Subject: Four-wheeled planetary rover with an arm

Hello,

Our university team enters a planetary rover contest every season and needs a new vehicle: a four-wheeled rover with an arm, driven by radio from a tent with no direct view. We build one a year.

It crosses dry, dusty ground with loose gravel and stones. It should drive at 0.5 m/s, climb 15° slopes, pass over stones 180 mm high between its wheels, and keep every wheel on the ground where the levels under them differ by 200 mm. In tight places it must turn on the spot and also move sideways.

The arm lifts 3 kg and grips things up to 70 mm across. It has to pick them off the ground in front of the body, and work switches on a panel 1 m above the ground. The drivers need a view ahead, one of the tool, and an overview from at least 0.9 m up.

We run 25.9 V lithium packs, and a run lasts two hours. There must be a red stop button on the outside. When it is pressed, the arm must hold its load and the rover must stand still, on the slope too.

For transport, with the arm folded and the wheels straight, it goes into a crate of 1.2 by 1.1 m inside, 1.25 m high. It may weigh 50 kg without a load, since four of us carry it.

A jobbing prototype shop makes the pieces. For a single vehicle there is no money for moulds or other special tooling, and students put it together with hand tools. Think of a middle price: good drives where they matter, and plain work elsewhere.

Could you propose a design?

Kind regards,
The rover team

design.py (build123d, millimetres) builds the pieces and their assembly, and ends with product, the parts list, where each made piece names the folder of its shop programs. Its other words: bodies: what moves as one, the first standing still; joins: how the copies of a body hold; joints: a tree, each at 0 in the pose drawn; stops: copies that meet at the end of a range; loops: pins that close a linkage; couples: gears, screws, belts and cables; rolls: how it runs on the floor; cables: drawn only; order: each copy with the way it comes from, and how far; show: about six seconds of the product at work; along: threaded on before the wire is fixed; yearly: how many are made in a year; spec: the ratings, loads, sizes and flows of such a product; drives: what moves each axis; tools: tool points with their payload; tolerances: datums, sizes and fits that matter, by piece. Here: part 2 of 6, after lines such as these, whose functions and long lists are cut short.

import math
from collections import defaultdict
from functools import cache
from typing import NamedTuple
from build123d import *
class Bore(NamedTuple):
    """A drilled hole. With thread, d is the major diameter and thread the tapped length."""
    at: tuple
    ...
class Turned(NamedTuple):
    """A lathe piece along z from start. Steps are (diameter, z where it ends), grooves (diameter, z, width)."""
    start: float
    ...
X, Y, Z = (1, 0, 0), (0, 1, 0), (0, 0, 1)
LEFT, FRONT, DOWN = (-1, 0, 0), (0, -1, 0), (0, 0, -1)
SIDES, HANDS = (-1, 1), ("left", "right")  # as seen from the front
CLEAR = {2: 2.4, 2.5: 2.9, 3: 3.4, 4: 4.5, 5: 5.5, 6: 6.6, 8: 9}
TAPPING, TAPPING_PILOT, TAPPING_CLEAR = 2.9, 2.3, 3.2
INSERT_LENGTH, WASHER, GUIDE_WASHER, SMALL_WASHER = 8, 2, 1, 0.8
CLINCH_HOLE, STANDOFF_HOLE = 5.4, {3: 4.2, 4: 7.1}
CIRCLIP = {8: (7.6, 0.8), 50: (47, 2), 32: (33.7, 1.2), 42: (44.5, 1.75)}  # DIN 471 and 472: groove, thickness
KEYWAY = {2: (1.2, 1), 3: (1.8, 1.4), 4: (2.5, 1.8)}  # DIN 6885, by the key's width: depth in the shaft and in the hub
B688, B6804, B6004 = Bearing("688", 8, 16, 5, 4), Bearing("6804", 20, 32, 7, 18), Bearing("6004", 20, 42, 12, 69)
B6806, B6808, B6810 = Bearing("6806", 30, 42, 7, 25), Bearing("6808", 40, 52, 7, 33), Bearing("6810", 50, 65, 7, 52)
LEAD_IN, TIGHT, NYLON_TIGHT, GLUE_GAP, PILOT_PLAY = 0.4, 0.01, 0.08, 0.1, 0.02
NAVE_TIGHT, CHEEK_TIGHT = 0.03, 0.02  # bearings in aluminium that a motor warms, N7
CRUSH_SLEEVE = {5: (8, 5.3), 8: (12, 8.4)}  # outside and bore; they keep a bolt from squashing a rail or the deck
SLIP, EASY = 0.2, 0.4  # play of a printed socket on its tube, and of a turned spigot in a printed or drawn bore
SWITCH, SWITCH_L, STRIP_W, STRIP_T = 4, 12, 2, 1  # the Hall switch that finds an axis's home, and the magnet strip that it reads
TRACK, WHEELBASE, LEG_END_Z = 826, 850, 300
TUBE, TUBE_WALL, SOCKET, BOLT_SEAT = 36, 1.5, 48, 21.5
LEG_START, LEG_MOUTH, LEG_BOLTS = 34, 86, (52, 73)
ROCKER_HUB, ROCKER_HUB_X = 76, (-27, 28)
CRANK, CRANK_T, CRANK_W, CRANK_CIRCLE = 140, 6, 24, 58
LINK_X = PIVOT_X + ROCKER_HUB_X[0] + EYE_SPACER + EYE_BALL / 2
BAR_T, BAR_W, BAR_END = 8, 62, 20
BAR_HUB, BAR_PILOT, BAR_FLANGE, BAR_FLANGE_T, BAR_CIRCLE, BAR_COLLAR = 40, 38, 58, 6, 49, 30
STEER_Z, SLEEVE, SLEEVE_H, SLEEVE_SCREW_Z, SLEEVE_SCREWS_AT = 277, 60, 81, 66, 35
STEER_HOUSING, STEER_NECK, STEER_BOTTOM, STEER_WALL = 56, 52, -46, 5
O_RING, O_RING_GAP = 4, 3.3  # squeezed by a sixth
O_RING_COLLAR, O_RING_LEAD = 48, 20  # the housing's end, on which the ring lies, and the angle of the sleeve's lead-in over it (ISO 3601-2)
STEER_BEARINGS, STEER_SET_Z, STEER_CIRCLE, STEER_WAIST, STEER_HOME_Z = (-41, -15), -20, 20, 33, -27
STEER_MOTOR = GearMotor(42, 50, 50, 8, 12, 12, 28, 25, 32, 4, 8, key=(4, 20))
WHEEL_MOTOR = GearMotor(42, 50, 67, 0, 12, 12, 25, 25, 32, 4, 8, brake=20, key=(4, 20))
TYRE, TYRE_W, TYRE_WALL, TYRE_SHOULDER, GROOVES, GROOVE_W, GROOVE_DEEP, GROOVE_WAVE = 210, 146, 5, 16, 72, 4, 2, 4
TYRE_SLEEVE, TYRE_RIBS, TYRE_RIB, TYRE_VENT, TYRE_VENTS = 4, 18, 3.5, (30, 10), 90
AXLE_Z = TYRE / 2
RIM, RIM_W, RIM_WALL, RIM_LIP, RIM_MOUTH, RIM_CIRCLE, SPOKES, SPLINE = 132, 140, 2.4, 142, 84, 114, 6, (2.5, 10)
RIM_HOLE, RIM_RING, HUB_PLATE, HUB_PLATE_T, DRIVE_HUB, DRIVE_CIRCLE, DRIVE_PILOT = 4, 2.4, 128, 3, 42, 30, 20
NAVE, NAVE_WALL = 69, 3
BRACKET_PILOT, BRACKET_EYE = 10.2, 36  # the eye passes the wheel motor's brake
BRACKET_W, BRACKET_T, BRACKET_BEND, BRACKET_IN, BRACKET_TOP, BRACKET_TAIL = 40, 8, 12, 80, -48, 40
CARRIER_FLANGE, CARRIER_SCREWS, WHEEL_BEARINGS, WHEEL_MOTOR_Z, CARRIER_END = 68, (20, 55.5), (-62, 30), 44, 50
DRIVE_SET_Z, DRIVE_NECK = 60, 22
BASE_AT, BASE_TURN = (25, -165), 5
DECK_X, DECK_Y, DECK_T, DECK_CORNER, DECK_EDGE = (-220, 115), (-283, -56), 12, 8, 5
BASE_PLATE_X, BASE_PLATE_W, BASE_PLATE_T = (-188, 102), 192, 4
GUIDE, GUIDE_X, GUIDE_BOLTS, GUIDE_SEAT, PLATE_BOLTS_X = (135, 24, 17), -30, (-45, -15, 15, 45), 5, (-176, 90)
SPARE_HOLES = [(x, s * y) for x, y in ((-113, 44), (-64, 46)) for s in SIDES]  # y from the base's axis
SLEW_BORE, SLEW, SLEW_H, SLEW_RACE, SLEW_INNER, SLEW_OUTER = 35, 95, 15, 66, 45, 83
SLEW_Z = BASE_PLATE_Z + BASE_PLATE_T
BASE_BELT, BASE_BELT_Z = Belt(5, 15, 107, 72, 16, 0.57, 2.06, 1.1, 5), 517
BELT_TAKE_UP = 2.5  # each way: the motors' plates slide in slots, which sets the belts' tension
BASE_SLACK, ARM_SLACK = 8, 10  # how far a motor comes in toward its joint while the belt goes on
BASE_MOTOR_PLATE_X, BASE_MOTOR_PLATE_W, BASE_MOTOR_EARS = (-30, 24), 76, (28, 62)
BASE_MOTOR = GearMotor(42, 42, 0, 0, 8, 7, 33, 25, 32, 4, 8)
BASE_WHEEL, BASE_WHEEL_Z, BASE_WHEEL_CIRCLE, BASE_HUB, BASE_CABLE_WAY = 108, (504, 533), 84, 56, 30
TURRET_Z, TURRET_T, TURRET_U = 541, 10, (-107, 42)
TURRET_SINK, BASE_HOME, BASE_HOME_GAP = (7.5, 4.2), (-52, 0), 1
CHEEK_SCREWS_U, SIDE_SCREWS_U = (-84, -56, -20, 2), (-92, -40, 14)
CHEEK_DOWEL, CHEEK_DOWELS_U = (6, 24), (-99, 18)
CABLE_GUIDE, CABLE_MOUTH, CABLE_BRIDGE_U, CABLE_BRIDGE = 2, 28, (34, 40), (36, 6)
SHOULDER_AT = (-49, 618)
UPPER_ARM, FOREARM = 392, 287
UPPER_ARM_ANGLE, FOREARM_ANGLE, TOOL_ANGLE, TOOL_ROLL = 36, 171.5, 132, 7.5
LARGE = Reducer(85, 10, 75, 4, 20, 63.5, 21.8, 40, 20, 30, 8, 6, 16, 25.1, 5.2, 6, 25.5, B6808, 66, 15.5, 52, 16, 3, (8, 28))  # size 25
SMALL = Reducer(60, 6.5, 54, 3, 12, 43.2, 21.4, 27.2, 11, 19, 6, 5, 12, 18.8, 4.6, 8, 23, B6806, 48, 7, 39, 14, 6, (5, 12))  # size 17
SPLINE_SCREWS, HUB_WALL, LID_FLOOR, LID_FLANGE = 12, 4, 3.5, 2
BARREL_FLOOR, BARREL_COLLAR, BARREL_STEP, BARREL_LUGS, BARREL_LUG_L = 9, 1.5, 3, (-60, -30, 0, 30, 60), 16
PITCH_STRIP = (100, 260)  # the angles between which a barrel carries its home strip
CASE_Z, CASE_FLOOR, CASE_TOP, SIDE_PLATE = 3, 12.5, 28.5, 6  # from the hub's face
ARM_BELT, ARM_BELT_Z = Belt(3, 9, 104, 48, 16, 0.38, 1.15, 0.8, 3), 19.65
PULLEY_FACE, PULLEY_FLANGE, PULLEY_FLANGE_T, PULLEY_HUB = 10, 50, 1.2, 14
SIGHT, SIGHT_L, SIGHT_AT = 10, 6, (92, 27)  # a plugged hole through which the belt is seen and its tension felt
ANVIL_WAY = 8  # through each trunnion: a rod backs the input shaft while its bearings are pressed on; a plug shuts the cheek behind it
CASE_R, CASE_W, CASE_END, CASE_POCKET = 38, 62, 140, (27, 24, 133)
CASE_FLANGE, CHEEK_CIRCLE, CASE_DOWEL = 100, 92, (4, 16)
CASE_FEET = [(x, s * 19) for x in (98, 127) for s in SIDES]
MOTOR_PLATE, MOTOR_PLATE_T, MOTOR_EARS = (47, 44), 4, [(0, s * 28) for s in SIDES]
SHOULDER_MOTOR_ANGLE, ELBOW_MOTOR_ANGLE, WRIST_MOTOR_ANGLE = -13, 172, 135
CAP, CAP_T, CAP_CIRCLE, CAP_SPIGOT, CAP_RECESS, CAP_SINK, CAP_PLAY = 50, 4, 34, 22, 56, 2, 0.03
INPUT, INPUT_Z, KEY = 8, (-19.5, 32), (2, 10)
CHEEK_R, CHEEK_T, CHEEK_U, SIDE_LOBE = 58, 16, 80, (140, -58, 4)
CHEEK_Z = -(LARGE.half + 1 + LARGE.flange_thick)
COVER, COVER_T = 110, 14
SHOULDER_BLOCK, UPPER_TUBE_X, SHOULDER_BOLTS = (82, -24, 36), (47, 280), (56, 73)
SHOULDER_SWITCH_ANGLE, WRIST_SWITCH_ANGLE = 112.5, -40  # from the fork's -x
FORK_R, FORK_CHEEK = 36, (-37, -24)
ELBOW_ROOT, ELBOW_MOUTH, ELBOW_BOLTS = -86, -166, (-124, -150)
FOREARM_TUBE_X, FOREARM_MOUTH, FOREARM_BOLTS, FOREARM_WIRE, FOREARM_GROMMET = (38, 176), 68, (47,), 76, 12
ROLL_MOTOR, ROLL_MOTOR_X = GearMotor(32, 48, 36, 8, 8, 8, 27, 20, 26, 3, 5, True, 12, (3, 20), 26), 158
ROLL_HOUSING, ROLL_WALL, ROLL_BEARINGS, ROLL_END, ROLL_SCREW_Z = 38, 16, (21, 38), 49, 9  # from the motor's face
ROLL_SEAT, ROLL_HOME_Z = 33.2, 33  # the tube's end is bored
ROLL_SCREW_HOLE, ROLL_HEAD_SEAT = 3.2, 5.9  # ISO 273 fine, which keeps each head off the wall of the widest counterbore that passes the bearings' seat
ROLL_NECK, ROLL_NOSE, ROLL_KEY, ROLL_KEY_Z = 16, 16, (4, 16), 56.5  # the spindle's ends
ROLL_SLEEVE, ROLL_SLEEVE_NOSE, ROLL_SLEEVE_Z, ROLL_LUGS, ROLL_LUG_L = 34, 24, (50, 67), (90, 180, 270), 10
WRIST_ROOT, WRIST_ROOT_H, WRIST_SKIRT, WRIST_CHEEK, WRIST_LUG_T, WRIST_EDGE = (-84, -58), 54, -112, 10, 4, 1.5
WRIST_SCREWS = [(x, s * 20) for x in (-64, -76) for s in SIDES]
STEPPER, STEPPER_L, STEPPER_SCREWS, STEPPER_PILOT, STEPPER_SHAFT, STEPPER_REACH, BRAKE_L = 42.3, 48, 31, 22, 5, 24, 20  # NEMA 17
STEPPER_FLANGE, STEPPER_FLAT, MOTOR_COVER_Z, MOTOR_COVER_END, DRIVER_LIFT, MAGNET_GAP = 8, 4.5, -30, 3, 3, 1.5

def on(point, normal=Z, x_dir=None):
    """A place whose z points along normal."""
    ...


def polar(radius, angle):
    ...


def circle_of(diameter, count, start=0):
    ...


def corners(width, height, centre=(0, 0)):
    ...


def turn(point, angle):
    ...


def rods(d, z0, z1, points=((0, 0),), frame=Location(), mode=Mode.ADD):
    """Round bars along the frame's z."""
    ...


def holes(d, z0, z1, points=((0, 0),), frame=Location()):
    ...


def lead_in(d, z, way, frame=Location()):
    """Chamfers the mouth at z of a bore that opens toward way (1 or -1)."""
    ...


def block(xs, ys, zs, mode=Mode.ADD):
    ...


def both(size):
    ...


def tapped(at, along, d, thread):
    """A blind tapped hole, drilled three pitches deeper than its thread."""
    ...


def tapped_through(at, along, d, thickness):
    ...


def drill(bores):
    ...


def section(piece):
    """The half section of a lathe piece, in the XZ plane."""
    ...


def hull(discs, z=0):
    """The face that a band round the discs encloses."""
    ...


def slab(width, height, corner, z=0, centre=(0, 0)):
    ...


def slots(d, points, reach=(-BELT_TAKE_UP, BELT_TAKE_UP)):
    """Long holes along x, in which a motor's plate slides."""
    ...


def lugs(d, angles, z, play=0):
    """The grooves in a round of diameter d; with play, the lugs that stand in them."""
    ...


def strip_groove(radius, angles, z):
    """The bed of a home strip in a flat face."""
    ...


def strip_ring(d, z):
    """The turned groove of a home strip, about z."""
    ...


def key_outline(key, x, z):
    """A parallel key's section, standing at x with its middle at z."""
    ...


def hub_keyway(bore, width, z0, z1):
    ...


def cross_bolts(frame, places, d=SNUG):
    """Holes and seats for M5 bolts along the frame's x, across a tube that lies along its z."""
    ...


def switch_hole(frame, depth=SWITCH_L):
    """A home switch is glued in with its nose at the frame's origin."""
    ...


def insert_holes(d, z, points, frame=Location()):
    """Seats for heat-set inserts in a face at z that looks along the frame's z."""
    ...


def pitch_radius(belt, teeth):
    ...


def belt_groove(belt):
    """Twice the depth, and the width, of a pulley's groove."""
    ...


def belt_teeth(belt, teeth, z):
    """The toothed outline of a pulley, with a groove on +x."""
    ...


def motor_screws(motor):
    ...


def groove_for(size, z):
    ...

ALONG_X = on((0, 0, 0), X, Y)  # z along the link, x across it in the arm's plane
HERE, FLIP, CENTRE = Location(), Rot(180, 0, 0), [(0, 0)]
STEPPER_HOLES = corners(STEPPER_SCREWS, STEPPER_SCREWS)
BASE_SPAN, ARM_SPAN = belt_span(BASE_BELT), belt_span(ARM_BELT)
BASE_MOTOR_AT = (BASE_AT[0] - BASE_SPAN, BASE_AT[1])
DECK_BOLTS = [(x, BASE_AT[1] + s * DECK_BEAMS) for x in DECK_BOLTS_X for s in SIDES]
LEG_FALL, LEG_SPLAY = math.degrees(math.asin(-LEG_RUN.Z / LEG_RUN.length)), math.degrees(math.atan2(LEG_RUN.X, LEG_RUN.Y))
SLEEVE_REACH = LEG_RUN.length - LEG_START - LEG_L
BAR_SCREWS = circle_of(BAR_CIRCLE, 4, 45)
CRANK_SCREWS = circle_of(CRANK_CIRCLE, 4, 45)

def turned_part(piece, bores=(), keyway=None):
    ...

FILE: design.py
@cache
def make_crank():
    with BuildPart() as crank:
        with BuildSketch() as outline:
            Circle(ROCKER_HUB / 2 - 1)
            with Locations((0, -CRANK / 2)):
                SlotCenterToCenter(CRANK, CRANK_W, rotation=90)
            fillet(outline.vertices().filter_by(lambda v: -ROCKER_HUB < v.Y < -CRANK_W), 20)
        extrude(amount=CRANK_T)
        holes(B6004.outer - 5, 0, CRANK_T)
        holes(CLEAR[5], 0, CRANK_T, CRANK_SCREWS)
        holes(6.2, 0, CRANK_T, [(0, -CRANK)])
    return crank.part


@cache
def make_differential_bar():
    with BuildPart() as bar:
        extrude(hull([(-LINK_X, 0, BAR_END / 2), (0, -2, BAR_W / 2 - 2), (LINK_X, 0, BAR_END / 2), (0, 2, BAR_W / 2 - 2)]), BAR_T)
        holes(6.2, 0, BAR_T, [(s * LINK_X, 0) for s in SIDES])
        holes(BAR_PILOT + 0.2, 0, BAR_T)
        holes(CLEAR[4], 0, BAR_T, BAR_SCREWS)
    return bar.part


# ---------------------------------------------------------------- Steering and wheels

SLEEVE_SOCKET = on((0, 0, LEG_END_Z - STEER_Z), (polar(1, LEG_FALL)[0], 0, polar(1, LEG_FALL)[1]), Y)
SLEEVE_SCREWS = [on((0, 0, SLEEVE_SCREW_Z), (*polar(1, s * SLEEVE_SCREWS_AT), 0)) for s in SIDES]
STEER_TOP, GLAND = SLEEVE_H - O_RING, STEER_MOTOR.d + 2 * O_RING_GAP
GLAND_LEAD_L = round((STEER_NECK + EASY - GLAND) / 2 / math.tan(math.radians(O_RING_LEAD)) + 0.5)
STEER_BODY = Turned(STEER_BOTTOM, [(STEER_HOUSING, 0), (STEER_NECK, STEER_TOP - GLAND_LEAD_L), (O_RING_COLLAR, STEER_TOP)],
                    [(B6806.seat, STEER_BEARINGS[1] + B6806.width), (B6806.outer - 1.8, -STEER_WALL), (STEER_MOTOR.pilot + 0.1, 0), (STEER_MOTOR.d + 0.5, STEER_TOP)],
                    [groove_for(42, STEER_BEARINGS[0] - CIRCLIP[42][1] - 0.1), (STEER_HOUSING - 1.2, -31, 1.5)])
STEER_BODY_HOLES = [
    *(Bore((x, y, -STEER_WALL), Z, CLEAR[4], STEER_WALL + 1) for x, y in motor_screws(STEER_MOTOR)),
    *(Bore((*polar(STEER_NECK / 2, s * SLEEVE_SCREWS_AT), SLEEVE_SCREW_Z), (*polar(-1, s * SLEEVE_SCREWS_AT), 0), 4, 8, 6.4) for s in SIDES),
    *(Bore((*polar(STEER_HOUSING / 2, s * LEG_SPLAY), STEER_SET_Z), (*polar(-1, s * LEG_SPLAY), 0), 7, 9) for s in SIDES),  # way to the set screw
    Bore((STEER_HOUSING / 2, 0, STEER_HOME_Z), LEFT, SWITCH + GLUE_GAP, 9),
]
STEER_SPINDLE_TOP = STEER_BEARINGS[1] + B6806.width
STEER_SPINDLE = Turned(BRACKET_TOP - 3, [(10, BRACKET_TOP), (B6806.bore, STEER_BEARINGS[0] + B6806.width), (STEER_WAIST, STEER_BEARINGS[1]), (B6806.bore, STEER_SPINDLE_TOP)],
                       grooves=[strip_ring(STEER_WAIST, STEER_HOME_Z)],
                       centre=[Bore((0, 0, STEER_SPINDLE_TOP), DOWN, STEER_MOTOR.shaft, STEER_SPINDLE_TOP + STEER_MOTOR.reach + 4, reamed=True)])
STEER_SPINDLE_HOLES = [*(tapped((x, y, BRACKET_TOP), Z, 5, 12) for x, y in circle_of(STEER_CIRCLE, 4, 45)),
                       tapped_through((0, STEER_WAIST / 2, STEER_SET_Z), FRONT, 6, (STEER_WAIST - STEER_MOTOR.shaft) / 2 + 1)]
STEER_KEYWAY = (STEER_MOTOR.shaft, STEER_MOTOR.key[0], -STEER_MOTOR.reach, STEER_SPINDLE_TOP)
CARRIER = Turned(-BRACKET_IN, [(CARRIER_FLANGE, 8 - BRACKET_IN), (53, WHEEL_BEARINGS[0]), (B6810.bore, CARRIER_END)],
                 [(WHEEL_MOTOR.d + 0.6, WHEEL_MOTOR_Z), (WHEEL_MOTOR.pilot + 0.1, CARRIER_END)], [groove_for(50, WHEEL_BEARINGS[1] + B6810.width)])
CARRIER_HOLES = [*(tapped_through((x, y, -BRACKET_IN), Z, 4, 8) for x, y in corners(*CARRIER_SCREWS)),
                 *(Bore((x, y, CARRIER_END), DOWN, CLEAR[4], CARRIER_END - WHEEL_MOTOR_Z + 1) for x, y in motor_screws(WHEEL_MOTOR))]
NAVE_END, NAVE_SEAT = WHEEL_BEARINGS[1] + B6810.width, B6810.outer - NAVE_TIGHT
NAVE_BODY = Turned(WHEEL_BEARINGS[0], [(NAVE, NAVE_END)],
                   [(NAVE_SEAT, WHEEL_BEARINGS[0] + B6810.width), (NAVE - 2 * NAVE_WALL, WHEEL_BEARINGS[1]), (NAVE_SEAT, NAVE_END)])
HUB_PLATE_Z = RIM_W / 2 + RIM_RING
DRIVE_HUB_BODY = Turned(WHEEL_MOTOR_Z + 3, [(DRIVE_NECK, CARRIER_END + 4), (DRIVE_HUB, HUB_PLATE_Z), (DRIVE_PILOT, HUB_PLATE_Z + HUB_PLATE_T)],
                        [(WHEEL_MOTOR.shaft, HUB_PLATE_Z + HUB_PLATE_T)])
DRIVE_HUB_HOLES = [*(tapped((x, y, HUB_PLATE_Z), DOWN, 4, 9) for x, y in circle_of(DRIVE_CIRCLE, 4, 45)),
                   tapped_through((0, DRIVE_HUB / 2, DRIVE_SET_Z), FRONT, 6, (DRIVE_HUB - WHEEL_MOTOR.shaft) / 2 + 1)]
DRIVE_KEYWAY = (WHEEL_MOTOR.shaft, WHEEL_MOTOR.key[0], DRIVE_HUB_BODY.start, HUB_PLATE_Z + HUB_PLATE_T)
RIM_SCREWS = circle_of(RIM_CIRCLE, SPOKES)
BRACKET_DROP = STEER_Z + BRACKET_TOP - AXLE_Z
BRACKET_HOLES = [*(Bore((x, y, 0), DOWN, CLEAR[5], BRACKET_T + 1) for x, y in circle_of(STEER_CIRCLE, 4, 45)),
                 *(Bore((-BRACKET_IN - BRACKET_T, y, z), X, CLEAR[4], BRACKET_T + 1) for y, z in corners(*CARRIER_SCREWS, (0, -BRACKET_DROP)))]


@cache
def make_steering_sleeve():
    """The leg enters from +x. The bore narrows by a cone, which eases the sleeve over the greased O-ring."""
    with BuildPart() as sleeve:
        rods(SLEEVE, 0, SLEEVE_H)
        chamfer(sleeve.edges().group_by(Axis.Z)[-1], 1)
        with Locations(SLEEVE_SOCKET * Pos(0, 0, LEG_MOUTH / 2 + 4)):
            Cone(SOCKET / 2 + 2, SOCKET / 2 - 2, LEG_MOUTH - 8)
        block(both(3 * SLEEVE), both(SLEEVE), (-10, 0), Mode.SUBTRACT)
        with BuildSketch(Plane.XZ) as bore:
            wide, narrow = (STEER_NECK + EASY) / 2, GLAND / 2
            Polygon((0, 0), (wide, 0), (wide, STEER_TOP - GLAND_LEAD_L), (narrow, STEER_TOP), (narrow, SLEEVE_H), (0, SLEEVE_H), align=None)
            fillet(bore.vertices().filter_by(lambda v: 1 < v.Y < SLEEVE_H - 1), 2)
        revolve(axis=Axis.Z, mode=Mode.SUBTRACT)
        lead_in(STEER_NECK + EASY, 0, -1)
        holes(TUBE + SLIP, SLEEVE_REACH, LEG_MOUTH, frame=SLEEVE_SOCKET)
        lead_in(TUBE + SLIP, LEG_MOUTH, 1, SLEEVE_SOCKET)
        cross_bolts(SLEEVE_SOCKET, LEG_BOLTS)
        for frame in SLEEVE_SCREWS:
            holes(CLEAR[4], 0, SLEEVE / 2, frame=frame)
            holes(9, SLEEVE / 2 - 0.4, SLEEVE, frame=frame)
    return sleeve.part


@cache
def make_steering_housing():
    return turned_part(STEER_BODY, STEER_BODY_HOLES)


@cache
def make_steering_spindle():
    """The key takes the torque, and the set screw the play."""
    return turned_part(STEER_SPINDLE, STEER_SPINDLE_HOLES, STEER_KEYWAY)


@cache
def make_wheel_bracket():
    """Its top lies on z = 0 about the steering axis; the leg goes down on the -x side."""
    side = Plane.YZ.offset(-BRACKET_IN - BRACKET_T).location
    with BuildPart() as bracket:
        with BuildSketch(Plane.XZ) as bend:
            Polygon((0, 0), (-BRACKET_IN - BRACKET_T, 0), (-BRACKET_IN - BRACKET_T, -BRACKET_DROP - BRACKET_TAIL + BRACKET_W / 2),
                    (-BRACKET_IN, -BRACKET_DROP - BRACKET_TAIL + BRACKET_W / 2), (-BRACKET_IN, -BRACKET_T), (0, -BRACKET_T), align=None)
            fillet(bend.vertices().sort_by_distance((-BRACKET_IN, -BRACKET_T))[0], BRACKET_BEND)
            fillet(bend.vertices().sort_by_distance((-BRACKET_IN - BRACKET_T, 0))[0], BRACKET_BEND + BRACKET_T)
        extrude(amount=BRACKET_W / 2, both=True)
        rods(BRACKET_W, -BRACKET_T, 0)
        rods(BRACKET_W, 0, BRACKET_T, [(0, -BRACKET_DROP - BRACKET_TAIL + BRACKET_W / 2)], side)
        extrude(side * hull([(0, -BRACKET_DROP, CARRIER_FLANGE / 2), (0, CARRIER_FLANGE - BRACKET_DROP, BRACKET_W / 2)]), BRACKET_T)  # widened round the eye
        holes(BRACKET_PILOT, -BRACKET_T, 0)
        holes(BRACKET_EYE, 0, BRACKET_T, [(0, -BRACKET_DROP)], side)
        drill(BRACKET_HOLES)
    return bracket.part


@cache
def make_motor_carrier():
    return turned_part(CARRIER, CARRIER_HOLES)


@cache
def make_drive_hub():
    """The key takes the torque, and the set screw the play."""
    return turned_part(DRIVE_HUB_BODY, DRIVE_HUB_HOLES, DRIVE_KEYWAY)


@cache
def make_nave():
    """Glued into the rim. It keeps the bearings' turning rings tight when the motor warms the wheel."""
    return turned_part(NAVE_BODY)


@cache
def make_rim():
    inner, outer = -TYRE_W / 2, RIM_W / 2
    bore = (NAVE + SLIP) / 2
    boss, lip, end = bore + NAVE_WALL, B6810.outer / 2 + 0.5, NAVE_END + NAVE_WALL
    with BuildPart() as rim:
        with BuildSketch(Plane.XZ):
            Polygon((RIM_MOUTH / 2, inner), (RIM_LIP / 2, inner), (RIM_LIP / 2, -outer), (RIM / 2, -outer), (RIM / 2, outer), (RIM / 2 - RIM_WALL, outer),
                    (RIM / 2 - RIM_WALL, -outer), (RIM_MOUTH / 2 + 2, -outer), (boss, WHEEL_BEARINGS[0]), (boss, end), (lip, end), (lip, NAVE_END),
                    (bore, NAVE_END), (bore, inner + RIM_MOUTH / 2 - bore), align=None)
        revolve(axis=Axis.Z)
        with BuildSketch(Plane.XY.offset(WHEEL_BEARINGS[0])):
            with PolarLocations((boss + RIM / 2) / 2 - 1, SPOKES):
                Rectangle(RIM / 2 - boss, RIM_WALL)
        extrude(amount=NAVE_END - WHEEL_BEARINGS[0])
        with BuildSketch(Plane.XY.offset(-outer)):
            with PolarLocations(RIM / 2 - 6, SPOKES):
                SlotOverall(14, 8)  # takes a screw
            with PolarLocations(RIM / 2, SPOKES):
                Rectangle(2 * SPLINE[0], SPLINE[1])  # drives the tyre
        extrude(amount=RIM_W)
        holes(TAPPING_PILOT, outer - 14, outer, RIM_SCREWS)
        holes(RIM_HOLE, inner, inner + 14, RIM_SCREWS)
        lead_in(2 * lip, end, 1)
    return rim.part


def tyre_section(inner, outer, width, shoulder):
    with BuildSketch(Plane.XZ) as face:
        with Locations(((inner + outer) / 2, 0)):
            Rectangle(outer - inner, width)
        fillet(face.vertices().group_by(Axis.X)[-1], shoulder)
    return face.sketch


@cache
def make_tyre(wave=GROOVE_WAVE):
    """Ribs carry it in place of air."""
    radius, bead = TYRE / 2, (RIM + SLIP) / 2
    with BuildPart() as tyre:
        revolve(tyre_section(bead, radius, TYRE_W, TYRE_SHOULDER), Axis.Z)
        revolve(tyre_section(bead + TYRE_SLEEVE, radius - TYRE_WALL, TYRE_W - 2 * TYRE_WALL - 2, TYRE_SHOULDER - TYRE_WALL), Axis.Z, mode=Mode.SUBTRACT)
        with BuildSketch(Plane.YZ.offset(bead - 1), mode=Mode.PRIVATE) as vents:  # they let the powder out of a cell
            with GridLocations(0, TYRE_VENTS, 1, 2):
                SlotOverall(*TYRE_VENT, rotation=90)
        with PolarLocations(0, TYRE_RIBS, 180 / TYRE_RIBS):
            add(extrude(vents.sketch, TYRE_SLEEVE + 2, dir=X, mode=Mode.PRIVATE), mode=Mode.SUBTRACT)
        rib = tyre_section(bead + 1, radius - GROOVE_DEEP - 1, TYRE_W - 2 * TYRE_WALL, TYRE_SHOULDER - TYRE_WALL + 1)
        with PolarLocations(0, TYRE_RIBS):
            add(extrude(rib, TYRE_RIB / 2, both=True, mode=Mode.PRIVATE))
        for s in SIDES:
            holes(RIM_LIP + 2 * SLIP, s * RIM_W / 2, s * TYRE_W / 2)
        with BuildSketch():
            with PolarLocations(RIM / 2, SPOKES):
                Rectangle(2 * SPLINE[0] + SLIP, SPLINE[1] + SLIP)
        extrude(amount=TYRE_W / 2, both=True, mode=Mode.SUBTRACT)
        with PolarLocations(0, GROOVES):
            add(tread_groove(wave), mode=Mode.SUBTRACT)
    return tyre.part


def tread_groove(wave):
    """One whole wave across the tread, or a straight line; it runs out on the shoulders."""
    end = (TYRE_W - TYRE_SHOULDER) / 2
    with BuildPart() as groove:
        with BuildSketch(Plane.YZ.offset(TYRE / 2 - GROOVE_DEEP)):
            with BuildLine():
                for s in SIDES:
                    for y in both(GROOVE_W):
                        ThreePointArc((y, 0), (y + s * wave, s * end / 2), (y, s * end)) if wave else Line((y, 0), (y, s * end))
                    Line(*[(y, s * end) for y in both(GROOVE_W)])
            make_face()
        extrude(amount=2 * GROOVE_DEEP, dir=X)
    return groove.part


@cache
def make_rim_ring():
    with BuildPart() as ring:
        rods(RIM_LIP, 0, RIM_RING)
        holes(RIM_CIRCLE - 14, 0, RIM_RING)
        holes(TAPPING_CLEAR, 0, RIM_RING, RIM_SCREWS)
    return ring.part


@cache
def make_hub_plate():
    with BuildPart() as plate:
        rods(HUB_PLATE, 0, HUB_PLATE_T)
        holes(DRIVE_PILOT + 0.2, 0, HUB_PLATE_T)
        holes(CLEAR[4], 0, HUB_PLATE_T, circle_of(DRIVE_CIRCLE, 4, 45))
        holes(TAPPING_CLEAR, 0, HUB_PLATE_T, RIM_SCREWS)
    return plate.part


# ---------------------------------------------------------------- Arm base

DECK_WELLS = [(BASE_AT, 116), (BASE_MOTOR_AT, 80)]
DECK_HOLE = CRUSH_SLEEVE[5][0] + 0.5
BASE_EARS, BASE_STRIP = corners(*BASE_MOTOR_EARS), (180, 355)
SLEW_SCREWS, TURRET_SCREWS, BASE_WHEEL_SCREWS = circle_of(SLEW_OUTER, 8, 22.5), circle_of(SLEW_INNER, 8), circle_of(BASE_WHEEL_CIRCLE, 4, -45)
BASE_HUB_H = TURRET_Z - SLEW_Z - SLEW_H
BASE_HUB_BODY = Turned(-4, [(SLEW_BORE - 0.04, 0), (BASE_HUB, BASE_HUB_H), (SLEW_BORE - 0.04, BASE_HUB_H + 4)], [(BASE_CABLE_WAY, BASE_HUB_H + 4)])
BASE_HUB_HOLES = [Bore((x, y, BASE_HUB_H), DOWN, CLEAR[4], BASE_HUB_H + 1) for x, y in TURRET_SCREWS]
TURRET_V = (-LARGE.half - CASE_TOP, -CHEEK_Z)
TURRET_HOLES = [*(tapped((u, TURRET_V[0], TURRET_T / 2), Y, 5, 13) for u in SIDE_SCREWS_U), *(tapped((u, TURRET_V[1], TURRET_T / 2), FRONT, 5, 12) for u in CHEEK_SCREWS_U),
                *(Bore((u, TURRET_V[1], TURRET_T / 2), FRONT, CHEEK_DOWEL[0], CHEEK_DOWEL[1] / 2 + 2, reamed=True) for u in CHEEK_DOWELS_U),
                *(Bore((x, y, TURRET_T), DOWN, CLEAR[4], TURRET_T + 1) for x, y in TURRET_SCREWS + BASE_WHEEL_SCREWS)]


def deck_outline():
    return slab(DECK_X[1] - DECK_X[0], DECK_Y[1] - DECK_Y[0], DECK_CORNER, centre=(sum(DECK_X) / 2, sum(DECK_Y) / 2))


@cache
def make_deck():
    with BuildPart() as deck:
        extrude(deck_outline(), DECK_T)
        fillet(deck.edges().group_by(Axis.Z)[-1], DECK_EDGE)
        for centre, d in DECK_WELLS:
            holes(d, 0, DECK_T, [centre])
        holes(DECK_HOLE, 0, DECK_T, DECK_BOLTS)
    return deck.part


@cache
def make_base_plate():
    with BuildPart() as plate:
        extrude(slab(BASE_PLATE_X[1] - BASE_PLATE_X[0], BASE_PLATE_W, 10, centre=(sum(BASE_PLATE_X) / 2, BASE_AT[1])), BASE_PLATE_T)
        holes(CLEAR[5], 0, BASE_PLATE_T, DECK_BOLTS + [(x, BASE_AT[1] + y) for x, y in SPARE_HOLES])
        holes(SWITCH + GLUE_GAP, 0, BASE_PLATE_T, [BASE_HOME], Pos(*BASE_AT))
        holes(SLEW_RACE + 5, 0, BASE_PLATE_T, [BASE_AT])
        holes(CLEAR[4], 0, BASE_PLATE_T, SLEW_SCREWS, Pos(*BASE_AT))
        extrude(slots(BASE_MOTOR.d + 1, [BASE_MOTOR_AT], (-BELT_TAKE_UP, BASE_SLACK)), BASE_PLATE_T, mode=Mode.SUBTRACT)
        holes(CLINCH_HOLE, 0, BASE_PLATE_T, BASE_EARS, Pos(*BASE_MOTOR_AT))
    return plate.part


@cache
def make_base_motor_plate():
    """The motor hangs from it by round holes; four screws with washers clamp it to the base plate when the belt is taut."""
    low, high = BASE_MOTOR_PLATE_X
    with BuildPart() as plate:
        extrude(slab(high - low, BASE_MOTOR_PLATE_W, 4, centre=((low + high) / 2, 0)), MOTOR_PLATE_T)
        extrude(slots(CLEAR[4], BASE_EARS, (-BASE_SLACK, BELT_TAKE_UP)), MOTOR_PLATE_T, mode=Mode.SUBTRACT)
        holes(BASE_MOTOR.pilot + 0.2, 0, MOTOR_PLATE_T)
        holes(CLEAR[4], 0, MOTOR_PLATE_T, motor_screws(BASE_MOTOR))
    return plate.part


@cache
def make_guide_bar():
    """Fences the belt; its notches open to -y. The arm's bolts clamp the base plate through steel sleeves in it."""
    with BuildPart() as bar:
        extrude(slab(*GUIDE[:2], 4), GUIDE[2])
        chamfer(bar.edges().group_by(Axis.Z)[-1], 2)
        for x in GUIDE_BOLTS:
            extrude(slab(14, GUIDE[1], 6.5, GUIDE_SEAT, (x, 7 - GUIDE[1] / 2)), GUIDE[2], mode=Mode.SUBTRACT)
        holes(DECK_HOLE, 0, GUIDE_SEAT, [(x, 0) for x in GUIDE_BOLTS])
    return bar.part


@cache
def make_base_hub():
    return turned_part(BASE_HUB_BODY, BASE_HUB_HOLES)


@cache
def make_base_wheel():
    """A bell over the slewing bearing, toothed for HTD 5M; z = 0 is its top."""
    low, teeth_top = BASE_WHEEL_Z[0] - BASE_WHEEL_Z[1], BASE_BELT_Z + BASE_BELT.width / 2 + 1.5 - BASE_WHEEL_Z[1]
    with BuildPart() as wheel:
        extrude(belt_teeth(BASE_BELT, BASE_BELT.large, low), teeth_top - low)
        rods(BASE_WHEEL, teeth_top, 0)
        rods(2 * pitch_radius(BASE_BELT, BASE_BELT.large) + 2, teeth_top, teeth_top + 3)
        holes(SLEW + 3, low, -INSERT_LENGTH - 6)
        holes(BASE_HUB + SLIP, low, 0)
        insert_holes(4, 0, BASE_WHEEL_SCREWS)
        extrude(strip_groove(-BASE_HOME[0], BASE_STRIP, low), STRIP_T, mode=Mode.SUBTRACT)
    return wheel.part


@cache
def make_base_flange():
    height = TURRET_Z - BASE_WHEEL_Z[1]
    with BuildPart() as flange:
        rods(BASE_WHEEL + 2, 0, height)
        chamfer(flange.edges().group_by(Axis.Z)[-1], 1)
        holes(BASE_HUB + 2 * SLIP, 0, height)
        holes(CLEAR[4], 0, height, BASE_WHEEL_SCREWS)
    return flange.part


@cache
def make_turret_plate():
    with BuildPart() as plate:
        block(TURRET_U, TURRET_V, (0, TURRET_T))
        holes(SLEW_BORE + 0.2, 0, TURRET_T)
        drill(TURRET_HOLES)
        holes(TURRET_SINK[0], TURRET_T - TURRET_SINK[1], TURRET_T, TURRET_SCREWS)
    return plate.part


@cache
def make_cable_guide():
    """Lines the turret's bore with a round mouth; z = 0 lies on the turret plate."""
    ear, side = BASE_WHEEL_SCREWS[1]
    with BuildPart() as guide:
        rim = CABLE_BRIDGE_U[1] - ear
        extrude(hull([(0, 0, SLEW_BORE / 2 + 4), (ear, -side, rim), (ear, side, rim)]), CABLE_GUIDE)
        rods(SLEW_BORE, 4.2 - TURRET_T, 0)
        holes(CABLE_MOUTH, -TURRET_T, CABLE_GUIDE)
        fillet(guide.faces().sort_by(Axis.Z)[-1].inner_wires()[0].edges(), 5)
        holes(CLEAR[4], 0, CABLE_GUIDE, BASE_WHEEL_SCREWS[:2])
    return guide.part


@cache
def make_cable_bridge():
    """Goes over the arm's cables once they are laid, and holds them flat under the swinging shoulder; z = 0 lies on the cable guide."""
    (ear, side), (width, height), (near, far) = BASE_WHEEL_SCREWS[1], CABLE_BRIDGE, CABLE_BRIDGE_U
    with BuildPart() as bridge:
        block(CABLE_BRIDGE_U, both(width + 8), (0, height + 2))
        for s in SIDES:
            extrude(hull([(ear, s * side, 5), ((near + far) / 2, s * (width / 2 + 4), 2.5)]), CABLE_GUIDE)
        with BuildSketch(Plane.YZ.offset(near)):
            RectangleRounded(width, 2 * height, 1.5)
        extrude(amount=far - near, mode=Mode.SUBTRACT)
        holes(CLEAR[4], 0, CABLE_GUIDE, BASE_WHEEL_SCREWS[:2])
    return bridge.part


# ---------------------------------------------------------------- Pitch joints inside
# The flexspline stands on a trunnion in the far cheek, the circular spline turns the barrel, and the lid runs in the near cheek.
# The barrel is the gear's housing: it centres far bearing, spline and lid on metal, and the printed hub is keyed and glued round it.

def spline_screws(size):
    return circle_of(size.circle, SPLINE_SCREWS, 180 / SPLINE_SCREWS)


def boss_screws(size):
    return circle_of(size.boss_circle, size.boss_screws)


def flange_screws(size):
    return circle_of(size.flange_circle, 6, 30)


def flange_dowels(size):
    return circle_of(size.flange_circle, size.dowels)


def lid_screws(size):
    return circle_of(size.circle, 4)


def home_radius(size):
    """Where the home strip lies in the barrel's far face."""
    return size.circle / 2 + 0.5

def cup_bottom(size):
    return size.seat - size.cup_depth


def barrel(size):
    return Turned(-size.half, [(size.outer, size.seat - BARREL_STEP), (size.outer + 2 * BARREL_COLLAR, size.half)],
                  [(size.bearing.seat, size.bearing.width - size.half), (size.bearing.outer - 4, BARREL_FLOOR - size.half),
                   (size.cup + 3, size.seat), (size.outer + PILOT_PLAY, size.half)])


def barrel_holes(size):
    return [tapped((x, y, size.seat), DOWN, size.screw, size.screw_length - size.width + 2) for x, y in spline_screws(size)]


def trunnion(size):
    face, top = -size.half - 1, cup_bottom(size) + 3
    return Turned(face - size.flange_thick, [(size.flange, face), (size.bearing.bore + 3, -size.half), (size.bearing.bore, cup_bottom(size) - 1.5),
                                             (size.boss - 1, cup_bottom(size)), (size.boss_bore - 0.02, top)], [(ANVIL_WAY, top)])


def trunnion_holes(size):
    face, m = -size.half - 1, size.screw + 1
    return [*(tapped((x, y, cup_bottom(size)), DOWN, size.boss_screw, 2 * size.boss_screw + 0.5) for x, y in boss_screws(size)),
            *(tapped_through((x, y, face), DOWN, m, size.flange_thick) for x, y in flange_screws(size)),
            *(Bore((x, y, face), DOWN, size.dowel[0], size.flange_thick + 2, reamed=True) for x, y in flange_dowels(size))]


def lid(size):
    """Its skirt stands on the circular spline, in the same bore of the barrel."""
    top = size.half + CASE_Z + B6804.width
    return Turned(size.seat + size.width, [(size.outer, size.half + 0.1), (size.outer + 2 * HUB_WALL, size.half + LID_FLANGE), (23, size.half + CASE_Z), (B6804.bore, top)],
                  [(size.cup + 2, size.half - LID_FLOOR), (B688.outer - 2.5, top - B688.width), (B688.seat, top)])


def lid_screw_z(size):
    return size.half + LID_FLANGE - 0.6 * size.screw


def lid_holes(size):
    skirt = lid(size).start
    return [Bore((x, y, skirt), Z, CLEAR[size.screw], lid_screw_z(size) - skirt + 0.5) for x, y in lid_screws(size)]


@cache
def make_barrel(size):
    with BuildPart() as part:
        revolve(section(barrel(size)), Axis.Z)
        drill(barrel_holes(size))
        extrude(lugs(size.outer, BARREL_LUGS, -size.half), BARREL_LUG_L, mode=Mode.SUBTRACT)
        extrude(strip_groove(home_radius(size), PITCH_STRIP, -size.half), STRIP_T, mode=Mode.SUBTRACT)
    return part.part


@cache
def make_trunnion(size):
    return turned_part(trunnion(size), trunnion_holes(size))


@cache
def make_lid(size):
    """Slots in its skirt clear the heads of the spline's screws."""
    with BuildPart() as part:
        revolve(section(lid(size)), Axis.Z)
        with BuildSketch(Plane.XY.offset(lid(size).start)):
            with PolarLocations(size.circle / 2, SPLINE_SCREWS, 180 / SPLINE_SCREWS):
                Rectangle(size.outer - size.cup, 2 * size.screw)
        extrude(amount=size.half - LID_FLOOR - lid(size).start, mode=Mode.SUBTRACT)
        drill(lid_holes(size))
        holes(2 * size.screw, lid_screw_z(size), size.half + LID_FLANGE, lid_screws(size))
    return part.part


def reducer_room(size):
    """A hub's socket for its barrel, which enters from +z and stops on its collar."""
    (waist, step), (collar, _) = barrel(size).outside
    holes(waist + SLIP, -size.half, step)
    holes(collar + SLIP, step, size.half)
    lead_in(collar + SLIP, size.half, 1)
    extrude(lugs(waist, BARREL_LUGS, -size.half, GLUE_GAP), BARREL_LUG_L - 0.5)


def hub_radius(size):
    return size.outer / 2 + HUB_WALL


# The input shaft, its pulley and the belt case count heights from the hub's face.
CAP_Z = CASE_TOP + SIDE_PLATE - CAP_SINK
CAP_BEARING_Z, CAP_SEAT = INPUT_Z[1] - B688.width, B688.outer + 0.05
INPUT_CLIPS_Z = (CASE_Z + B6804.width + 0.2, CAP_BEARING_Z - CIRCLIP[8][1] - 0.1)  # the pulley lies between them
INPUT_SHAFT = Turned(INPUT_Z[0], [(INPUT + TIGHT, INPUT_Z[1])], grooves=[(CIRCLIP[8][0], z - 0.1, 1) for z in INPUT_CLIPS_Z])  # ground to m5
INPUT_FLAT = (INPUT_Z[0] + 8, INPUT_Z[0] + 18, 0.5)
PULLEY_Z, PULLEY_TEETH_Z = (INPUT_CLIPS_Z[0] + CIRCLIP[8][1] + 0.05, INPUT_CLIPS_Z[1] - 0.05), [ARM_BELT_Z + z for z in both(PULLEY_FACE)]
PULLEY_TIPS = 2 * (pitch_radius(ARM_BELT, ARM_BELT.large) - ARM_BELT.land)
INPUT_PULLEY = Turned(PULLEY_Z[0], [(PULLEY_HUB, PULLEY_TEETH_Z[0] - PULLEY_FLANGE_T), (PULLEY_FLANGE, PULLEY_TEETH_Z[0]),
                                    (PULLEY_TIPS, PULLEY_TEETH_Z[1]), (PULLEY_HUB, PULLEY_Z[1])], [(INPUT + 2 * PILOT_PLAY, PULLEY_Z[1])])
PULLEY_KEYWAY = (INPUT, KEY[0], *PULLEY_Z)


@cache
def make_input_shaft():
    with BuildPart() as shaft:
        revolve(section(INPUT_SHAFT), Axis.Z)
        block((INPUT / 2 - INPUT_FLAT[2], INPUT), both(INPUT), INPUT_FLAT[:2], Mode.SUBTRACT)
        extrude(key_outline(KEY, INPUT / 2 - KEYWAY[KEY[0]][0], ARM_BELT_Z), KEY[0], mode=Mode.SUBTRACT)
    return shaft.part


@cache
def make_input_pulley():
    """48 teeth, HTD 3M. Its one flange lies below the belt and the motor pulley's above, so the belt drops on and is guided both ways."""
    with BuildPart() as pulley:
        revolve(section(INPUT_PULLEY), Axis.Z)
        with BuildSketch(Plane.XY.offset(PULLEY_TEETH_Z[0])):
            with PolarLocations(PULLEY_TIPS / 2, ARM_BELT.large):
                SlotOverall(*belt_groove(ARM_BELT))
        extrude(amount=PULLEY_FACE, mode=Mode.SUBTRACT)
        hub_keyway(*PULLEY_KEYWAY)
    return pulley.part


def case_outline(z):
    end, y = CASE_END - 10, CASE_W / 2 - 10
    return hull([(0, 0, CASE_R), (end, -y, 10), (end, y, 10)], z)


def case_screws(*pairs):
    return [(x, s * y) for x, y in pairs for s in SIDES] + [(CASE_END - 3.5, 0)]


CHEEK_RING = circle_of(CHEEK_CIRCLE, 8)
CASE_RING = [turn(p, -SHOULDER_MOTOR_ANGLE) for p in CHEEK_RING]
CASE_SCREWS = {"shoulder": [p for k, p in enumerate(CASE_RING) if k % 4 != 2] + case_screws((74, 29.5)), "elbow": case_screws((-16, 28), (55, 30))}
CASE_DOWELS = {"shoulder": CASE_RING[2::4], "elbow": [(-32.5, 0), (30, -31)]}
SIGHT_FRAME = on((*SIGHT_AT, ARM_BELT_Z), Y)


@cache
def make_belt_case(joint):
    """The near cheek of shoulder and elbow; the motor stands on +x. Two dowels centre the side plate on its bearing."""
    radius, half, end = CASE_POCKET
    with BuildPart() as case:
        extrude(case_outline(CASE_Z), CASE_TOP - CASE_Z)
        if joint == "shoulder":
            rods(CASE_FLANGE, CASE_Z, CASE_TOP)
        chamfer(case.edges().group_by(Axis.Z)[0], 1)
        extrude(hull([(0, 0, radius), (end - 4, 4 - half, 4), (end - 4, half - 4, 4)], CASE_FLOOR), CASE_TOP, mode=Mode.SUBTRACT)
        if joint == "shoulder":
            rods(7, CASE_FLOOR, CASE_TOP, [CASE_RING[0], CASE_RING[-1]])  # pillars beside the belt
        else:
            holes(CLEAR[4], CASE_Z, CASE_FLOOR, CASE_FEET)
            holes(8, CASE_FLOOR - 2.5, CASE_FLOOR, CASE_FEET)
        holes(B6804.nylon_seat, CASE_Z, CASE_Z + B6804.width)
        lead_in(B6804.outer, CASE_Z, -1)
        holes(B6804.outer - 4, CASE_Z, CASE_FLOOR)
        holes(TAPPING_PILOT, CASE_TOP - 12, CASE_TOP, CASE_SCREWS[joint])
        holes(CASE_DOWEL[0], CASE_Z, CASE_TOP, CASE_DOWELS[joint])
        holes(SIGHT, -SIGHT_L, 2 * SIGHT_L, frame=SIGHT_FRAME)
    return case.part


CAP_SCREWS = circle_of(CAP_CIRCLE, 4)
SHOULDER_MOTOR_AT = polar(ARM_SPAN, SHOULDER_MOTOR_ANGLE)
TURRET_EDGE = TURRET_Z - SHOULDER_AT[1]


def edge_screws(places):
    return [(u - SHOULDER_AT[0], TURRET_EDGE + TURRET_T / 2) for u in places]


SIDE_PLATES = {  # the motor's place, the case's screws and dowels, the turret's screws
    "shoulder": (SHOULDER_MOTOR_AT, [turn(p, SHOULDER_MOTOR_ANGLE) for p in CASE_SCREWS["shoulder"]], CHEEK_RING[2::4], edge_screws(SIDE_SCREWS_U)),
    "elbow": ((ARM_SPAN, 0), CASE_SCREWS["elbow"], CASE_DOWELS["elbow"], []),
}


def side_plate_outline(joint):
    """With a window for the motor's pulley and screw heads."""
    end, low, high = SIDE_LOBE
    with BuildSketch() as outline:
        if joint == "elbow":
            add(case_outline(0))
        else:
            add(hull([(0, 0, CHEEK_R), (-CHEEK_R + 2, TURRET_EDGE + 2, 2), (end - 10, TURRET_EDGE + 10, 10), (end + 4 - 14, high - 14, 14)]))
            with Locations((CHEEK_U + end / 2, low - 20)):
                RectangleRounded(end, 40, 4, mode=Mode.SUBTRACT)
            fillet(outline.vertices().filter_by(lambda v: v.X > CHEEK_U - 1 and v.Y < low + 0.1).sort_by(Axis.X)[-1], 8)
        with Locations(SIDE_PLATES[joint][0]):
            RectangleRounded(STEPPER_SCREWS + 7 + 2 * BELT_TAKE_UP, STEPPER_SCREWS + 7, 3, mode=Mode.SUBTRACT)
    return outline.sketch


def side_plate_holes(joint):
    motor, case, dowels, turret = SIDE_PLATES[joint]
    return [*(Bore((x, y, SIDE_PLATE), DOWN, d, SIDE_PLATE + 0.3) for d, points in ((CLEAR[3], case), (CLEAR[5], turret)) for x, y in points),
            *(Bore((x, y, SIDE_PLATE), DOWN, CASE_DOWEL[0], SIDE_PLATE + 1.5, reamed=True) for x, y in dowels),
            *(tapped_through((motor[0] + x, motor[1] + y, SIDE_PLATE), DOWN, 4, SIDE_PLATE) for x, y in MOTOR_EARS),
            *(tapped_through((x, y, SIDE_PLATE - CAP_SINK), DOWN, 3, SIDE_PLATE - CAP_SINK) for x, y in CAP_SCREWS)]


@cache
def make_side_plate(joint):
    with BuildPart() as plate:
        extrude(side_plate_outline(joint), SIDE_PLATE)
        holes(CAP_RECESS, SIDE_PLATE - CAP_SINK, SIDE_PLATE)
        holes(CAP_SPIGOT, 0, SIDE_PLATE)
        drill(side_plate_holes(joint))
    return plate.part


@cache
def make_motor_plate():
    """Carries the stepper, and slides on the side plate until the belt is taut."""
    x, y, ear = MOTOR_PLATE[0] / 2 - 3, MOTOR_PLATE[1] / 2 - 3, MOTOR_EARS[1][1] - 4
    with BuildPart() as plate:
        extrude(hull([(-x, -y, 3), (0, -ear, 10), (x, -y, 3), (x, y, 3), (0, ear, 10), (-x, y, 3)]), MOTOR_PLATE_T)
        extrude(slots(CLEAR[4], MOTOR_EARS), MOTOR_PLATE_T, mode=Mode.SUBTRACT)
        holes(STEPPER_PILOT + 0.3, 0, MOTOR_PLATE_T)
        holes(CLEAR[3], 0, MOTOR_PLATE_T, STEPPER_HOLES)
    return plate.part


@cache
def make_bearing_cap():
    with BuildPart() as cap:
        rods(CAP, CAP_Z, CAP_Z + CAP_T)
        chamfer(cap.edges().group_by(Axis.Z)[-1], 0.6)
        rods(CAP_SPIGOT - CAP_PLAY, CAP_BEARING_Z, CAP_Z)
        chamfer(cap.edges().group_by(Axis.Z)[0], LEAD_IN)
        holes(CAP_SEAT, CAP_BEARING_Z, INPUT_Z[1])
        lead_in(CAP_SEAT, CAP_BEARING_Z, -1)
        holes(B688.outer - 3, INPUT_Z[1], INPUT_Z[1] + 1)
        holes(CLEAR[3], CAP_Z, CAP_Z + CAP_T, CAP_SCREWS)
    return cap.part


MOTOR_BACK = -STEPPER_L - BRAKE_L
BASE_MOTOR_BACK = MOTOR_BACK - BASE_MOTOR.gear


@cache
def make_motor_cover():
    """Goes over the stepper's brake and carries its driver."""
    with BuildPart() as cover:
        extrude(slab(STEPPER + 5, STEPPER + 5, 7, MOTOR_BACK - MOTOR_COVER_END), MOTOR_COVER_Z - MOTOR_BACK + MOTOR_COVER_END)
        extrude(slab(STEPPER + 0.8, STEPPER + 0.8, 5, MOTOR_BACK), BRAKE_L + STEPPER_L, mode=Mode.SUBTRACT)
        holes(CLEAR[3], MOTOR_BACK - MOTOR_COVER_END, MOTOR_BACK, STEPPER_HOLES)
        holes(16, MOTOR_BACK - MOTOR_COVER_END, MOTOR_BACK)
        for x, end in ((-10, MOTOR_COVER_Z), (0, MOTOR_BACK + 26), (10, MOTOR_COVER_Z)):  # vents; the outer ones run out to the mouth and slide over the leads
            block((x - 2, x + 2), both(2 * STEPPER), (MOTOR_BACK + 6, end), Mode.SUBTRACT)
    return cover.part


SHOULDER_SWITCH = Rot(0, 0, SHOULDER_SWITCH_ANGLE) * Pos(-home_radius(LARGE), 0, -LARGE.half - 1) * FLIP
ELBOW_SWITCH = Pos(-home_radius(SMALL), 0, FORK_CHEEK[1]) * FLIP
WRIST_SWITCH = Rot(0, 0, WRIST_SWITCH_ANGLE) * ELBOW_SWITCH
# Each bare trunnion, and the turret plate, is first screwed to its cheek or fork, and the dowel holes are reamed through both; the two are marked, and stay a pair.
CHEEK_HOLES = [*(Bore((x, y, CHEEK_Z), DOWN, LARGE.dowel[0], CHEEK_T + 2, reamed=True) for x, y in flange_dowels(LARGE)),
               *(Bore((x, y, CHEEK_Z - CHEEK_T), Z, CHEEK_DOWEL[0], CHEEK_T + 2, reamed=True) for x, y in edge_screws(CHEEK_DOWELS_U))]
FORK_HOLES = [Bore((x, y, trunnion(SMALL).start), DOWN, SMALL.dowel[0], trunnion(SMALL).start - FORK_CHEEK[0] + 2, reamed=True) for x, y in flange_dowels(SMALL)]


def anvil_hole(back, front):
    """In a far cheek, behind the trunnion's bore; it takes a plug."""
    holes(SIGHT, back, front)
    lead_in(SIGHT, back, -1)


@cache
def make_shoulder_cheek():
    """Dowels take the reducer's torque from the trunnion and pass it to the turret plate."""
    back, pillar = CHEEK_Z - CHEEK_T, LARGE.flange_thick
    with BuildPart() as cheek:
        extrude(hull([(0, 0, CHEEK_R), (-CHEEK_R + 3, TURRET_EDGE + 3, 3), (CHEEK_U - 3, TURRET_EDGE + 3, 3), (CHEEK_U - 20, -40, 20)], back), CHEEK_T)
        chamfer(cheek.edges().group_by(Axis.Z)[-1], 0.8)
        holes(CLEAR[5], back, CHEEK_Z, flange_screws(LARGE) + edge_screws(CHEEK_SCREWS_U))
        drill(CHEEK_HOLES)
        holes(TAPPING_PILOT, back, CHEEK_Z, CHEEK_RING)
        anvil_hole(back, CHEEK_Z)
        rods(SWITCH + 5, 0, pillar, frame=SHOULDER_SWITCH)
        switch_hole(SHOULDER_SWITCH, pillar)
        with Locations(SHOULDER_SWITCH):
            block((-SWITCH - 1, 0), both(3), (SWITCH_L, pillar), Mode.SUBTRACT)  # the lead's way
    return cheek.part


@cache
def make_shoulder_cover():
    """Hides the trunnion's screws; z = 0 lies on the cheek."""
    with BuildPart() as cover:
        rods(COVER, 0, COVER_T)
        chamfer(cover.edges().group_by(Axis.Z)[-1], 2)
        holes(COVER - 6, 0, COVER_T - 3)
        rods(10, 0, COVER_T - 3, CHEEK_RING)
        holes(TAPPING_CLEAR, 0, COVER_T, CHEEK_RING)
        holes(6.5, 3, COVER_T, CHEEK_RING)
    return cover.part


def tube_socket(start, mouth, bolts, frame=ALONG_X):
    """Bores a socket along x for an arm tube, with its cross bolts."""
    holes(TUBE + SLIP, start, mouth, frame=ALONG_X)
    lead_in(TUBE + SLIP, mouth, 1 if mouth > start else -1, ALONG_X)
    cross_bolts(frame, bolts)


@cache
def make_shoulder_hub():
    """Its underside is cut back, so that the cables have room when the arm reaches down."""
    end, low, high = SHOULDER_BLOCK
    with BuildPart() as hub:
        extrude(hull([(0, 0, hub_radius(LARGE)), (end - 3, low + 3, 3), (end - 3, high - 3, 3)], -LARGE.half), 2 * LARGE.half)
        chamfer(hub.edges().group_by(Axis.Z)[0] + hub.edges().group_by(Axis.Z)[-1], 1)
        reducer_room(LARGE)
        tube_socket(UPPER_TUBE_X[0], end, SHOULDER_BOLTS)
    return hub.part


def trunnion_seat(switch):
    """Sinks the small trunnion's flange into a fork's far cheek."""
    holes(SMALL.flange + EASY, trunnion(SMALL).start, FORK_CHEEK[1])
    lead_in(SMALL.flange + EASY, FORK_CHEEK[1], 1)
    holes(CLEAR[4], *FORK_CHEEK, flange_screws(SMALL))
    drill(FORK_HOLES)
    switch_hole(switch, FORK_CHEEK[1] - FORK_CHEEK[0])


def fork_root(rows):
    """Sections across x for a loft: (x, y from and to, z from and to, corner radius)."""
    faces = []
    for x, ys, zs, corner in rows:
        with BuildSketch(Plane.YZ.offset(x)) as face:
            with Locations((sum(ys) / 2, sum(zs) / 2)):
                RectangleRounded(ys[1] - ys[0], zs[1] - zs[0], corner)
        faces.append(face.sketch)
    return faces


NEAR_CHEEK_Z = SMALL.half + CASE_Z
ELBOW_FEET = [turn(p, ELBOW_MOTOR_ANGLE) for p in CASE_FEET]


@cache
def make_elbow_fork():
    """The elbow's axis is z, and the upper arm comes from -x."""
    wide = (FORK_CHEEK[0], NEAR_CHEEK_Z)
    with BuildPart() as fork:
        loft(fork_root([(ELBOW_ROOT, (-28, 37), wide, 3), (-100, (-28, 43), wide, 3), (-130, (-27, 44), wide, 3),
                        (-146, (-25, 32), (-29, 25.5), 15), (ELBOW_MOUTH, both(SOCKET - 2), both(SOCKET - 2), SOCKET / 2 - 1.5)]), ruled=True)
        extrude(hull([(0, 0, FORK_R), (ELBOW_ROOT - 4, 34, 0), (ELBOW_ROOT - 4, -25, 0)], FORK_CHEEK[0]), FORK_CHEEK[1] - FORK_CHEEK[0])
        extrude(fork_root([(ELBOW_ROOT, (-20, 24), (-24, 13), 8)])[0], -20, mode=Mode.SUBTRACT)  # lightening pocket
        trunnion_seat(ELBOW_SWITCH)
        anvil_hole(*FORK_CHEEK)
        tube_socket(UPPER_TUBE_X[1] - UPPER_ARM, ELBOW_MOUTH, ELBOW_BOLTS)
        insert_holes(4, NEAR_CHEEK_Z, ELBOW_FEET)
    return fork.part


@cache
def make_elbow_hub():
    with BuildPart() as hub:
        extrude(hull([(0, 0, hub_radius(SMALL)), (44, -22, 2), (44, 22, 2)], -SMALL.half), 2 * SMALL.half)
        chamfer(hub.edges().group_by(Axis.Z)[0] + hub.edges().group_by(Axis.Z)[-1], 0.8)
        rods(2 * SMALL.half - 0.4, 30, FOREARM_MOUTH, frame=ALONG_X)
        reducer_room(SMALL)
        tube_socket(FOREARM_TUBE_X[0], FOREARM_MOUTH, FOREARM_BOLTS, ALONG_X * Rot(0, 0, 180))
    return hub.part


# ---------------------------------------------------------------- Wrist

# The roll's pieces count heights from its motor's face
ROLL_FRAME = ALONG_X * Pos(0, 0, ROLL_MOTOR_X - FOREARM)  # in the wrist fork
ROLL_SPIGOT, ROLL_SHOULDER = ROLL_SEAT - 0.05, ROLL_BEARINGS[1] + B6804.width + 0.5
ROLL_BODY = Turned(0, [(ROLL_SPIGOT, FOREARM_TUBE_X[1] - ROLL_MOTOR_X), (ROLL_HOUSING, ROLL_END)],
                   [(ROLL_MOTOR.pilot + 0.1, 2.5), (ROLL_NECK + 1, ROLL_BEARINGS[0] - 1), (B6804.outer - 3.5, ROLL_BEARINGS[0]), (B6804.seat, ROLL_END)],
                   [groove_for(32, ROLL_BEARINGS[1] + B6804.width), strip_ring(ROLL_HOUSING, ROLL_HOME_Z)])
ROLL_BODY_HOLES = [*(Bore((x, y, 0), Z, ROLL_SCREW_HOLE, ROLL_WALL + 1) for x, y in motor_screws(ROLL_MOTOR)),
                   *(tapped_through((x, y, ROLL_SCREW_Z), (-x, -y, 0), 4, (ROLL_SPIGOT - ROLL_NECK) / 2) for x, y in circle_of(ROLL_SPIGOT, 4))]
ROLL_SWITCH = on((ROLL_MOTOR_X + ROLL_HOME_Z - FOREARM, 0, -ROLL_HOUSING / 2 - 1), DOWN)  # in the wrist fork
ROLL_SPINDLE_Z = (3, ROLL_SLEEVE_Z[1] - 0.5)
ROLL_SPINDLE = Turned(ROLL_SPINDLE_Z[0], [(ROLL_NECK, ROLL_BEARINGS[0]), (B6804.bore, ROLL_BEARINGS[0] + B6804.width), (23, ROLL_BEARINGS[1]),
                                          (B6804.bore, ROLL_SHOULDER), (ROLL_NOSE, ROLL_SPINDLE_Z[1])],
                      centre=[Bore((0, 0, ROLL_SPINDLE_Z[0]), Z, ROLL_MOTOR.shaft, ROLL_MOTOR.reach + 1, reamed=True), tapped((0, 0, ROLL_SPINDLE_Z[1]), DOWN, 8, 16)])
ROLL_KEYWAY = (ROLL_MOTOR.shaft, ROLL_MOTOR.key[0], ROLL_SPINDLE_Z[0], ROLL_MOTOR.reach)
ROLL_SLEEVE_BODY = Turned(ROLL_SHOULDER, [(ROLL_SLEEVE_NOSE, ROLL_SLEEVE_Z[0]), (ROLL_SLEEVE, ROLL_SLEEVE_Z[1])], [(ROLL_NOSE + PILOT_PLAY, ROLL_SLEEVE_Z[1])])
SLEEVE_KEYWAY = (ROLL_NOSE, ROLL_KEY[0], ROLL_SHOULDER, ROLL_SLEEVE_Z[1])


@cache
def make_roll_housing():
    with BuildPart() as housing:
        revolve(section(ROLL_BODY), Axis.Z)
        drill(ROLL_BODY_HOLES)
        holes(ROLL_HEAD_SEAT, ROLL_WALL, ROLL_BEARINGS[0], motor_screws(ROLL_MOTOR))
    return housing.part


@cache
def make_roll_spindle():
    """Keyed to the motor's shaft at one end, and to the fork's sleeve at the other."""
    with BuildPart() as spindle:
        revolve(section(ROLL_SPINDLE), Axis.Z)
        drill(ROLL_SPINDLE.centre)
        hub_keyway(*ROLL_KEYWAY)
        extrude(key_outline(ROLL_KEY, ROLL_NOSE / 2 - KEYWAY[ROLL_KEY[0]][0], ROLL_KEY_Z), ROLL_KEY[0], mode=Mode.SUBTRACT)
    return spindle.part


@cache
def make_roll_sleeve():
    """Keyed and glued in the wrist fork. A screw in the spindle's end draws it onto the shoulder there, metal on metal."""
    with BuildPart() as sleeve:
        revolve(section(ROLL_SLEEVE_BODY), Axis.Z)
        hub_keyway(*SLEEVE_KEYWAY)
        extrude(lugs(ROLL_SLEEVE, ROLL_LUGS, ROLL_SLEEVE_Z[0]), ROLL_LUG_L, mode=Mode.SUBTRACT)
    return sleeve.part


@cache
def make_wrist_fork():
    back, front = WRIST_ROOT
    wide, height = (FORK_CHEEK[0], NEAR_CHEEK_Z), both(WRIST_ROOT_H)
    with BuildPart() as fork:
        loft(fork_root([(front, height, wide, 3), (back, height, wide, 3), (WRIST_SKIRT, both(SOCKET), both(SOCKET), SOCKET / 2 - 0.5)]), ruled=True)
        extrude(hull([(0, 0, FORK_R), (front - 4, height[1] - 3, 0), (front - 4, height[0] + 3, 0)], FORK_CHEEK[0]), FORK_CHEEK[1] - FORK_CHEEK[0])
        trunnion_seat(WRIST_SWITCH)
        holes(ROLL_HOUSING + 1.5, 0, ROLL_SLEEVE_Z[0], frame=ROLL_FRAME)  # a labyrinth over the roll housing
        holes(ROLL_SLEEVE + SLIP, back, front, frame=ALONG_X)
        lead_in(ROLL_SLEEVE + SLIP, front, 1, ALONG_X)
        extrude(ROLL_FRAME * lugs(ROLL_SLEEVE, ROLL_LUGS, ROLL_SLEEVE_Z[0], GLUE_GAP), ROLL_LUG_L)
        switch_hole(ROLL_SWITCH, -FORK_CHEEK[0] - ROLL_HOUSING / 2)
        insert_holes(4, NEAR_CHEEK_Z, WRIST_SCREWS)
    return fork.part


WRIST_MOTOR_SCREWS = [turn(p, WRIST_MOTOR_ANGLE) for p in STEPPER_HOLES]
WRIST_EYE, WRIST_BEND, WRIST_PILOT = (-14, 41), TOOL_ANGLE - FOREARM_ANGLE, STEPPER_PILOT + 0.02
WRIST_CHEEK_Z, WRIST_SEAT, WRIST_RELIEF = NEAR_CHEEK_Z + WRIST_CHEEK, B6804.outer - CHEEK_TIGHT, (B6804.outer - 4, B6804.width + 0.8)
